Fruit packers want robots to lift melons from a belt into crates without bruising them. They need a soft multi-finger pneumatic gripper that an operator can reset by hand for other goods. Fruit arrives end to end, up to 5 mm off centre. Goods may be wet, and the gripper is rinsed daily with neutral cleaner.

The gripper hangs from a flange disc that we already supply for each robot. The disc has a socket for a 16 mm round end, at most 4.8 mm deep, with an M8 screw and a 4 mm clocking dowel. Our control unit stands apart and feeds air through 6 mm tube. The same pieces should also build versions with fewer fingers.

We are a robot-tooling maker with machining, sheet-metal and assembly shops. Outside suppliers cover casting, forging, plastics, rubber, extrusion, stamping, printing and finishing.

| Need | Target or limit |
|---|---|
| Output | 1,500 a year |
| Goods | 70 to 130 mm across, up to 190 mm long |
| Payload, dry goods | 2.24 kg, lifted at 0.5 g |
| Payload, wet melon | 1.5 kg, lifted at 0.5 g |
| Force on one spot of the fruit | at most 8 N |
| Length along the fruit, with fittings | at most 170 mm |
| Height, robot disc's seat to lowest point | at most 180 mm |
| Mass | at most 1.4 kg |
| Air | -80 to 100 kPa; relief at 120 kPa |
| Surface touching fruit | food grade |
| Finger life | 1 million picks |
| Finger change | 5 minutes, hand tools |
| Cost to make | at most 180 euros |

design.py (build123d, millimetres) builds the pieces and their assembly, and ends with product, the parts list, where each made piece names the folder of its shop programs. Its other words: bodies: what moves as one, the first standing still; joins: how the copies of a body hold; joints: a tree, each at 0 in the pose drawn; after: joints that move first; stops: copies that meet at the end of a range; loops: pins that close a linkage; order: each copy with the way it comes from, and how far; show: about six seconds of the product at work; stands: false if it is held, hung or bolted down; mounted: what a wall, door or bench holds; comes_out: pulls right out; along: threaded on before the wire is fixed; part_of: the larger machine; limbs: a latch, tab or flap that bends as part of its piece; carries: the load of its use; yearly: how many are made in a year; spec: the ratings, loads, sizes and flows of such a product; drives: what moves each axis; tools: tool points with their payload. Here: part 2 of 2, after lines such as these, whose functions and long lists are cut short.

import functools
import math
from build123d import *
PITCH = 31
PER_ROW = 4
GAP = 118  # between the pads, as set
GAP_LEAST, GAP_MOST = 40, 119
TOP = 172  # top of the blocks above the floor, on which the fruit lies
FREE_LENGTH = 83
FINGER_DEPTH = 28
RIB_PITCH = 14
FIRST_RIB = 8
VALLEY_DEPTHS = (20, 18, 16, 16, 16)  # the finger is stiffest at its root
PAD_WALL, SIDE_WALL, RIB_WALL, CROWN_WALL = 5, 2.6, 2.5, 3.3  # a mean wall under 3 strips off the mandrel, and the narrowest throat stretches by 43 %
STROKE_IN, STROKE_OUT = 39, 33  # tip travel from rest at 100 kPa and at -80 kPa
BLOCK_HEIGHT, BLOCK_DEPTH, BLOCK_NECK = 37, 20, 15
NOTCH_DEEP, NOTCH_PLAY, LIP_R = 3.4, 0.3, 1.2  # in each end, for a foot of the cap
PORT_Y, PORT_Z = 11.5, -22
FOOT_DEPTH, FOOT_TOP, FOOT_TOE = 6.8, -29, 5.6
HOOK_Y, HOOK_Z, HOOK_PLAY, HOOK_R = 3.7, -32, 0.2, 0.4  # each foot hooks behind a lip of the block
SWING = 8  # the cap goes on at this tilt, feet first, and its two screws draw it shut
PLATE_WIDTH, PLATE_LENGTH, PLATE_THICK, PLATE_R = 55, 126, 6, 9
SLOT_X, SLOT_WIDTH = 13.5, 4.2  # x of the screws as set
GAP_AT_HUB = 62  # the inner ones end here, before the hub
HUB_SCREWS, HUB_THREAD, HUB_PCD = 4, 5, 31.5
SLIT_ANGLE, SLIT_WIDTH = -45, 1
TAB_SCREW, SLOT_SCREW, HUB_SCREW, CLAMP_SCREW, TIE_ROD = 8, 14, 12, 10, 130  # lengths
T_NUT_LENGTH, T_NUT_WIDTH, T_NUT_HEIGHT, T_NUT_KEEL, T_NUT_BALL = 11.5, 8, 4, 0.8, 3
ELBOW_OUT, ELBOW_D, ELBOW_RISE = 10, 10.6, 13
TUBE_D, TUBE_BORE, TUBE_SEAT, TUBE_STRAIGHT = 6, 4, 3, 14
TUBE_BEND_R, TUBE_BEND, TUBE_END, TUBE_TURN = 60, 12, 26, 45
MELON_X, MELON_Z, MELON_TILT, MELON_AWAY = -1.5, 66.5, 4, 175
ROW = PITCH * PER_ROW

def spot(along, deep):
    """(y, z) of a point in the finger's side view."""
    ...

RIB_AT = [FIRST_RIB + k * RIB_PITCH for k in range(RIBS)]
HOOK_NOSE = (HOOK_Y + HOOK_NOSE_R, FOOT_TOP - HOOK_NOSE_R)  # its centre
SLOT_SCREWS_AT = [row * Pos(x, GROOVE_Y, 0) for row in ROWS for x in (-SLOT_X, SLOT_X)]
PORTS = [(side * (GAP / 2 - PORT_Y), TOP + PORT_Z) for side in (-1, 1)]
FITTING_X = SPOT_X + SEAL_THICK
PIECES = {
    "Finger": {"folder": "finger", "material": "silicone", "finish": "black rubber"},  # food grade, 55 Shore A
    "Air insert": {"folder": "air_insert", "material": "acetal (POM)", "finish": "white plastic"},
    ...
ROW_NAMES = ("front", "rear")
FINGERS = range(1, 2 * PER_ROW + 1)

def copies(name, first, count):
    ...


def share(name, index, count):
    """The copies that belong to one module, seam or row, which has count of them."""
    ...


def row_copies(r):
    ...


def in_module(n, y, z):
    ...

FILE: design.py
def row_steps(r):
    """One row: each module is built aside and stacked on the one before; two tie rods through all four draw them together."""
    way = 1 - 2 * r
    along, out, left, right = [way, 0, 0], [0, -way, 0], [-1, 0, 0], [1, 0, 0]
    drop = FOOT_TOP - HOOK_Z + NOTCH_PLAY
    steps = []
    for k in range(PER_ROW):
        m = r * PER_ROW + k
        n = m + 1
        steps.append({"group": f"module {n}", "steps": [
            {"put": [f"Manifold block-{n}"]},
            {"group": f"capped finger {n}", "steps": [
                {"put": [f"Finger-{n}"]},
                {"put": [f"Air insert-{n}"], "from": [0, 0, 1], "travel": 25},
                {"put": [f"Cap-{n}"], "from": out, "travel": 40}]},
            {"put": [f"@capped finger {n}"], "turn": {"at": in_module(n, HOOK_Y, HOOK_NOSE[1]), "axis": along, "angle": SWING}, "path": [[0, 0, -drop], [0, -20 * way, 0]]},
            {"put": share("Tab screw", m, 2), "from": out, "travel": 40}]})
        if k:
            seam = r * (PER_ROW - 1) + k - 1
            steps += [{"put": [*share("Locating pin", seam, 2), f"O-ring-{seam + 1}"], "from": along, "travel": 15},
                      {"put": [f"@module {n}"], "from": along, "travel": 30}]
        else:
            steps.append({"put": [f"@module {n}"]})
    for rod, nut in zip(share("Tie rod", r, 2), share("Head nut", r, 2)):
        steps += [{"group": f"{rod} with its head", "steps": [{"put": [rod]}, {"put": [nut], "from": right, "travel": 10}]},
                  {"put": [f"@{rod} with its head"], "from": right, "travel": TIE_ROD + 5}]
    plug_ring, elbow_ring = share("Sealing ring", r, 2)
    return [*steps,
            {"put": share("Joining nut", r, 2), "from": left, "travel": 15},
            {"put": [plug_ring], "from": left, "travel": 15}, {"put": [f"End plug-{r + 1}"], "from": left, "travel": 20},
            {"put": [elbow_ring], "from": right, "travel": 15}, {"put": [f"Elbow stud-{r + 1}", f"Elbow body-{r + 1}"], "from": right, "travel": 20},
            {"put": [f"T-nut-{2 * r + 1}"], "from": [-way, 0, 0], "travel": 70}, {"put": [f"T-nut-{2 * r + 2}"], "from": along, "travel": 70}]


def bend_to(tip_y):
    """The angle from rest that brings a finger's tip to that y."""
    y, z = (tip - root for tip, root in zip(spot(FREE_LENGTH, 0), BEND_AT))
    return round(math.degrees(math.asin((tip_y - BEND_AT[0]) / math.hypot(y, z)) - math.atan2(y, -z)), 1)


BEND_AT = spot(FIRST_RIB + RIB_PITCH / 2, VALLEY_DEPTHS[1] / 2)
OPEN, SHUT = bend_to(-STROKE_OUT), bend_to(STROKE_IN)
SPACING = [(gap - GAP) / 2 for gap in (GAP_AT_HUB, GAP_MOST)]  # with the screws as set; in the outer slots they run on to GAP_LEAST
SWIVEL = [round(math.degrees(math.atan2(-travel, 2 * SLOT_X)), 2) for travel in reversed(SPACING)]  # the second screw alone runs along its slot; the first turns the row as far the other way
TUBE_LEAN = (PLATE_THICK - PORT_Z - TUBE_SEAT - TUBE_STRAIGHT) ** 2 / (2 * TUBE_BEND_R) * math.cos(math.radians(TUBE_TURN))  # at the plate's top edge
OFFSET = [round(PLATE_WIDTH / 2 - (FITTING_X + ELBOW_OUT - TUBE_D / 2 - TUBE_LEAN), 1), ROW / 2 + SLOT_X + T_NUT_LENGTH]  # from the tube at the plate until the row is off its nuts
ABOVE = {"from": [0, 0, 1], "travel": 30}
ACROSS_HUB = [math.sin(math.radians(SLIT_ANGLE)), -math.cos(math.radians(SLIT_ANGLE)), 0]
EMPTY = {"melon": MELON_AWAY}
SIDES = list(enumerate(zip(ROW_NAMES, (-1, 1))))

# N m about the hinge, at 100 kPa and at the limit of 120 kPa: a held pad presses with 3.3 N and 4.2 N.
# Round goods hang by friction. The eight pads press with 25 N, and with 34 N where the gap is set 25 under the fruit's width.
# So set, the rated load needs a friction of 0.65 at rest and 1 at 0.5 g; on wet rind, at 0.5, they lift 1.1 kg at 0.5 g.
TORQUE, TORQUE_MOST = 0.18, 0.23
PAYLOAD = 2.24
GRIP_AT = 70  # along the pad, where it meets the fruit
END_CURL = 3  # degrees that the fingers at a row's ends close further, where the fruit narrows


def clamp_at(r, k):
    """Where screw k of row r stands."""
    return [round(v, 3) for v in SLOT_SCREWS_AT[2 * r + k - 1].position]


def row_joints(r):
    """Spacing, swivel and offset of a row: the first screw slides and turns in its slot, the row slides on that screw's nut, and the second nut in the row's groove."""
    name, block, outward = ROW_NAMES[r], r * PER_ROW + 2, [0, 2 * r - 1, 0]
    return [
        {"name": f"{name} spacing", "type": "turn-slide", "on": "frame", "moves": f"{name} clamp 1", "at": clamp_at(r, 1), "axis": outward, "about": [0, 0, 1],
         "range": {"slide": SPACING, "turn": SWIVEL}, "after": {**EMPTY, f"{name} spacing.slide": 0, f"{name} spacing.turn": 0}, "holds_by": ["Top plate-1", f"Slot screw-{2 * r + 1}"]},
        {"name": f"{name} offset", "type": "slide", "on": f"{name} clamp 1", "moves": f"{name} row", "at": clamp_at(r, 1), "axis": [1, 0, 0],
         "range": OFFSET, "after": EMPTY, "comes_out": True, "holds_by": [f"T-nut-{2 * r + 1}", f"Manifold block-{block}"]},
        {"name": f"{name} nut", "type": "slide", "on": f"{name} row", "moves": f"{name} clamp 2", "at": clamp_at(r, 2), "axis": [1, 0, 0],
         "holds_by": [f"T-nut-{2 * r + 2}", f"Manifold block-{block + 1}"]},
    ]


def all_fingers(angle):
    return {f"finger {n}": angle for n in FINGERS}


# Supply: air only, -80 to 100 kPa, from the control unit in its own case, through one 6 mm tube to each row.
# That unit has the regulator, the ejector, a relief valve under 120 kPa and a valve that holds the pressure when the robot stops.
# Tube, elbow, bore through four blocks, branch, eye, insert, finger. There is no cable, board or sensor on the gripper.
product = {
    "name": "Soft pneumatic gripper with eight fingers",
    "yearly": 1500,
    "pieces": PIECES,
    "bodies": {
        "frame": ["Top plate-1"],
        **{f"{name} clamp {k}": [f"Slot screw-{2 * r + k}", f"T-nut-{2 * r + k}"] for r, name in enumerate(ROW_NAMES) for k in (1, 2)},
        **{f"{name} row": row_copies(r) for r, name in enumerate(ROW_NAMES)},
        "melon": ["Melon-1"],
    },
    "joins": [
        ["Rod-1", "Hub-1", "clamp"],
        ["Cross pin-1", "Hub-1", "press"],
        *[[f"Air tube-{r + 1}", f"Elbow body-{r + 1}", "press"] for r, _ in SIDES],  # the elbow's collet bites the tube, and its collar lets it go
    ],
    "joints": [
        *[joint for r, _ in SIDES for joint in row_joints(r)],
        {"name": "melon", "type": "slide", "on": "frame", "moves": "melon", "at": [MELON_X, 0, MELON_Z], "axis": [-1, 0, 0], "range": [0, MELON_AWAY],
         "after": all_fingers(OPEN), "comes_out": True},
    ],
    "loops": [{"between": ["frame", f"{name} clamp 2"], "type": "slot", "at": clamp_at(r, 2), "axis": [0, 0, 1], "along": [0, side, 0]} for r, (name, side) in SIDES],
    "stops": [{"joint": f"{name} spacing.{move}", "at": at, "between": [f"Slot screw-{2 * r + k}", "Top plate-1"]}
              for r, (name, _) in SIDES for k, move, ends in ((1, "slide", SPACING), (2, "turn", SWIVEL)) for at in ends],
    "limbs": [{"name": f"finger {n}", "of": f"Finger-{n}", "box": [[-PITCH / 2, -2 * FINGER_DEPTH, -BLOCK_HEIGHT - FREE_LENGTH], [PITCH / 2, 1, BEND_AT[1]]],
               "at": in_module(n, *BEND_AT), "axis": [1 if n <= PER_ROW else -1, 0, 0], "range": [OPEN, SHUT], "after": EMPTY} for n in FINGERS],
    "drives": [{"joint": f"finger {n}", "by": [f"Finger-{n}", f"finger {n}"], "rated": TORQUE, "peak": TORQUE_MOST, "speed": 180} for n in FINGERS],
    "tools": [{"on": f"Finger-{n}", "at": in_module(n, *spot(GRIP_AT, 0)), "payload_kg": PAYLOAD / len(FINGERS)} for n in FINGERS],
    "carries": [{"on": [f"Finger-{n}" for n in FINGERS], "newtons": round(PAYLOAD * 9.81)}],
    "order": [
        {"put": ["Top plate-1"]},
        {"put": ["Hub dowel-1"], **ABOVE},
        {"put": ["Hub-1"], **ABOVE},
        {"put": copies("Hub screw", 0, HUB_SCREWS), **ABOVE},
        {"put": ["Rod-1"], **ABOVE},
        {"put": ["Cross pin-1"], "from": ACROSS_HUB, "travel": 50},
        {"put": ["Clamp screw-1"], "from": ACROSS_HUB, "travel": 25},
        *[step for r, name in enumerate(ROW_NAMES) for step in (
            {"group": f"{name} row", "steps": row_steps(r)},
            {"put": [f"@{name} row"], "from": [0, 0, -1], "travel": 30},
            {"put": share("Slot screw", r, 2), **ABOVE},
            {"put": [f"Air tube-{r + 1}"], **ABOVE})],
        {"put": ["Melon-1"], "from": [-1, 0, 0], "travel": MELON_AWAY},
    ],
    "show": [
        {"move": all_fingers(OPEN), "seconds": 0.6},
        {"move": EMPTY, "seconds": 1},
        {"move": all_fingers(SHUT), "seconds": 0.8},
        {"move": all_fingers(SHUT), "seconds": 1.2},
        {"move": all_fingers(OPEN), "seconds": 0.8},
        {"move": {"melon": 0}, "seconds": 1},
        {"move": {f"finger {n}": END_CURL if n % PER_ROW in (0, 1) else 0 for n in FINGERS}, "seconds": 0.7},
    ],
    "stands": False,
    "mounted": ["Rod-1"],
    "part_of": "industrial robot",
    "spec": {
        "grams": 1200,
        "mates": [["Manifold block-4", "G1/8"], ["Rod-1", "M8"]],
        "flows": [{"of": "air", "bar": 1.2, "in": [FITTING_X + ELBOW_OUT, PORTS[n > PER_ROW][0], TOP + PORT_Z + ELBOW_RISE],
                   "out": in_module(n, *spot(RIB_AT[-1], PAD_WALL + 3)), "bore": 3} for n in FINGERS],
        "loads": [{"on": "Top plate-1", "newtons": 50, "way": [0, 0, -1]}, {"in": "Manifold block-1", "bar": 1.2}],
    },
}
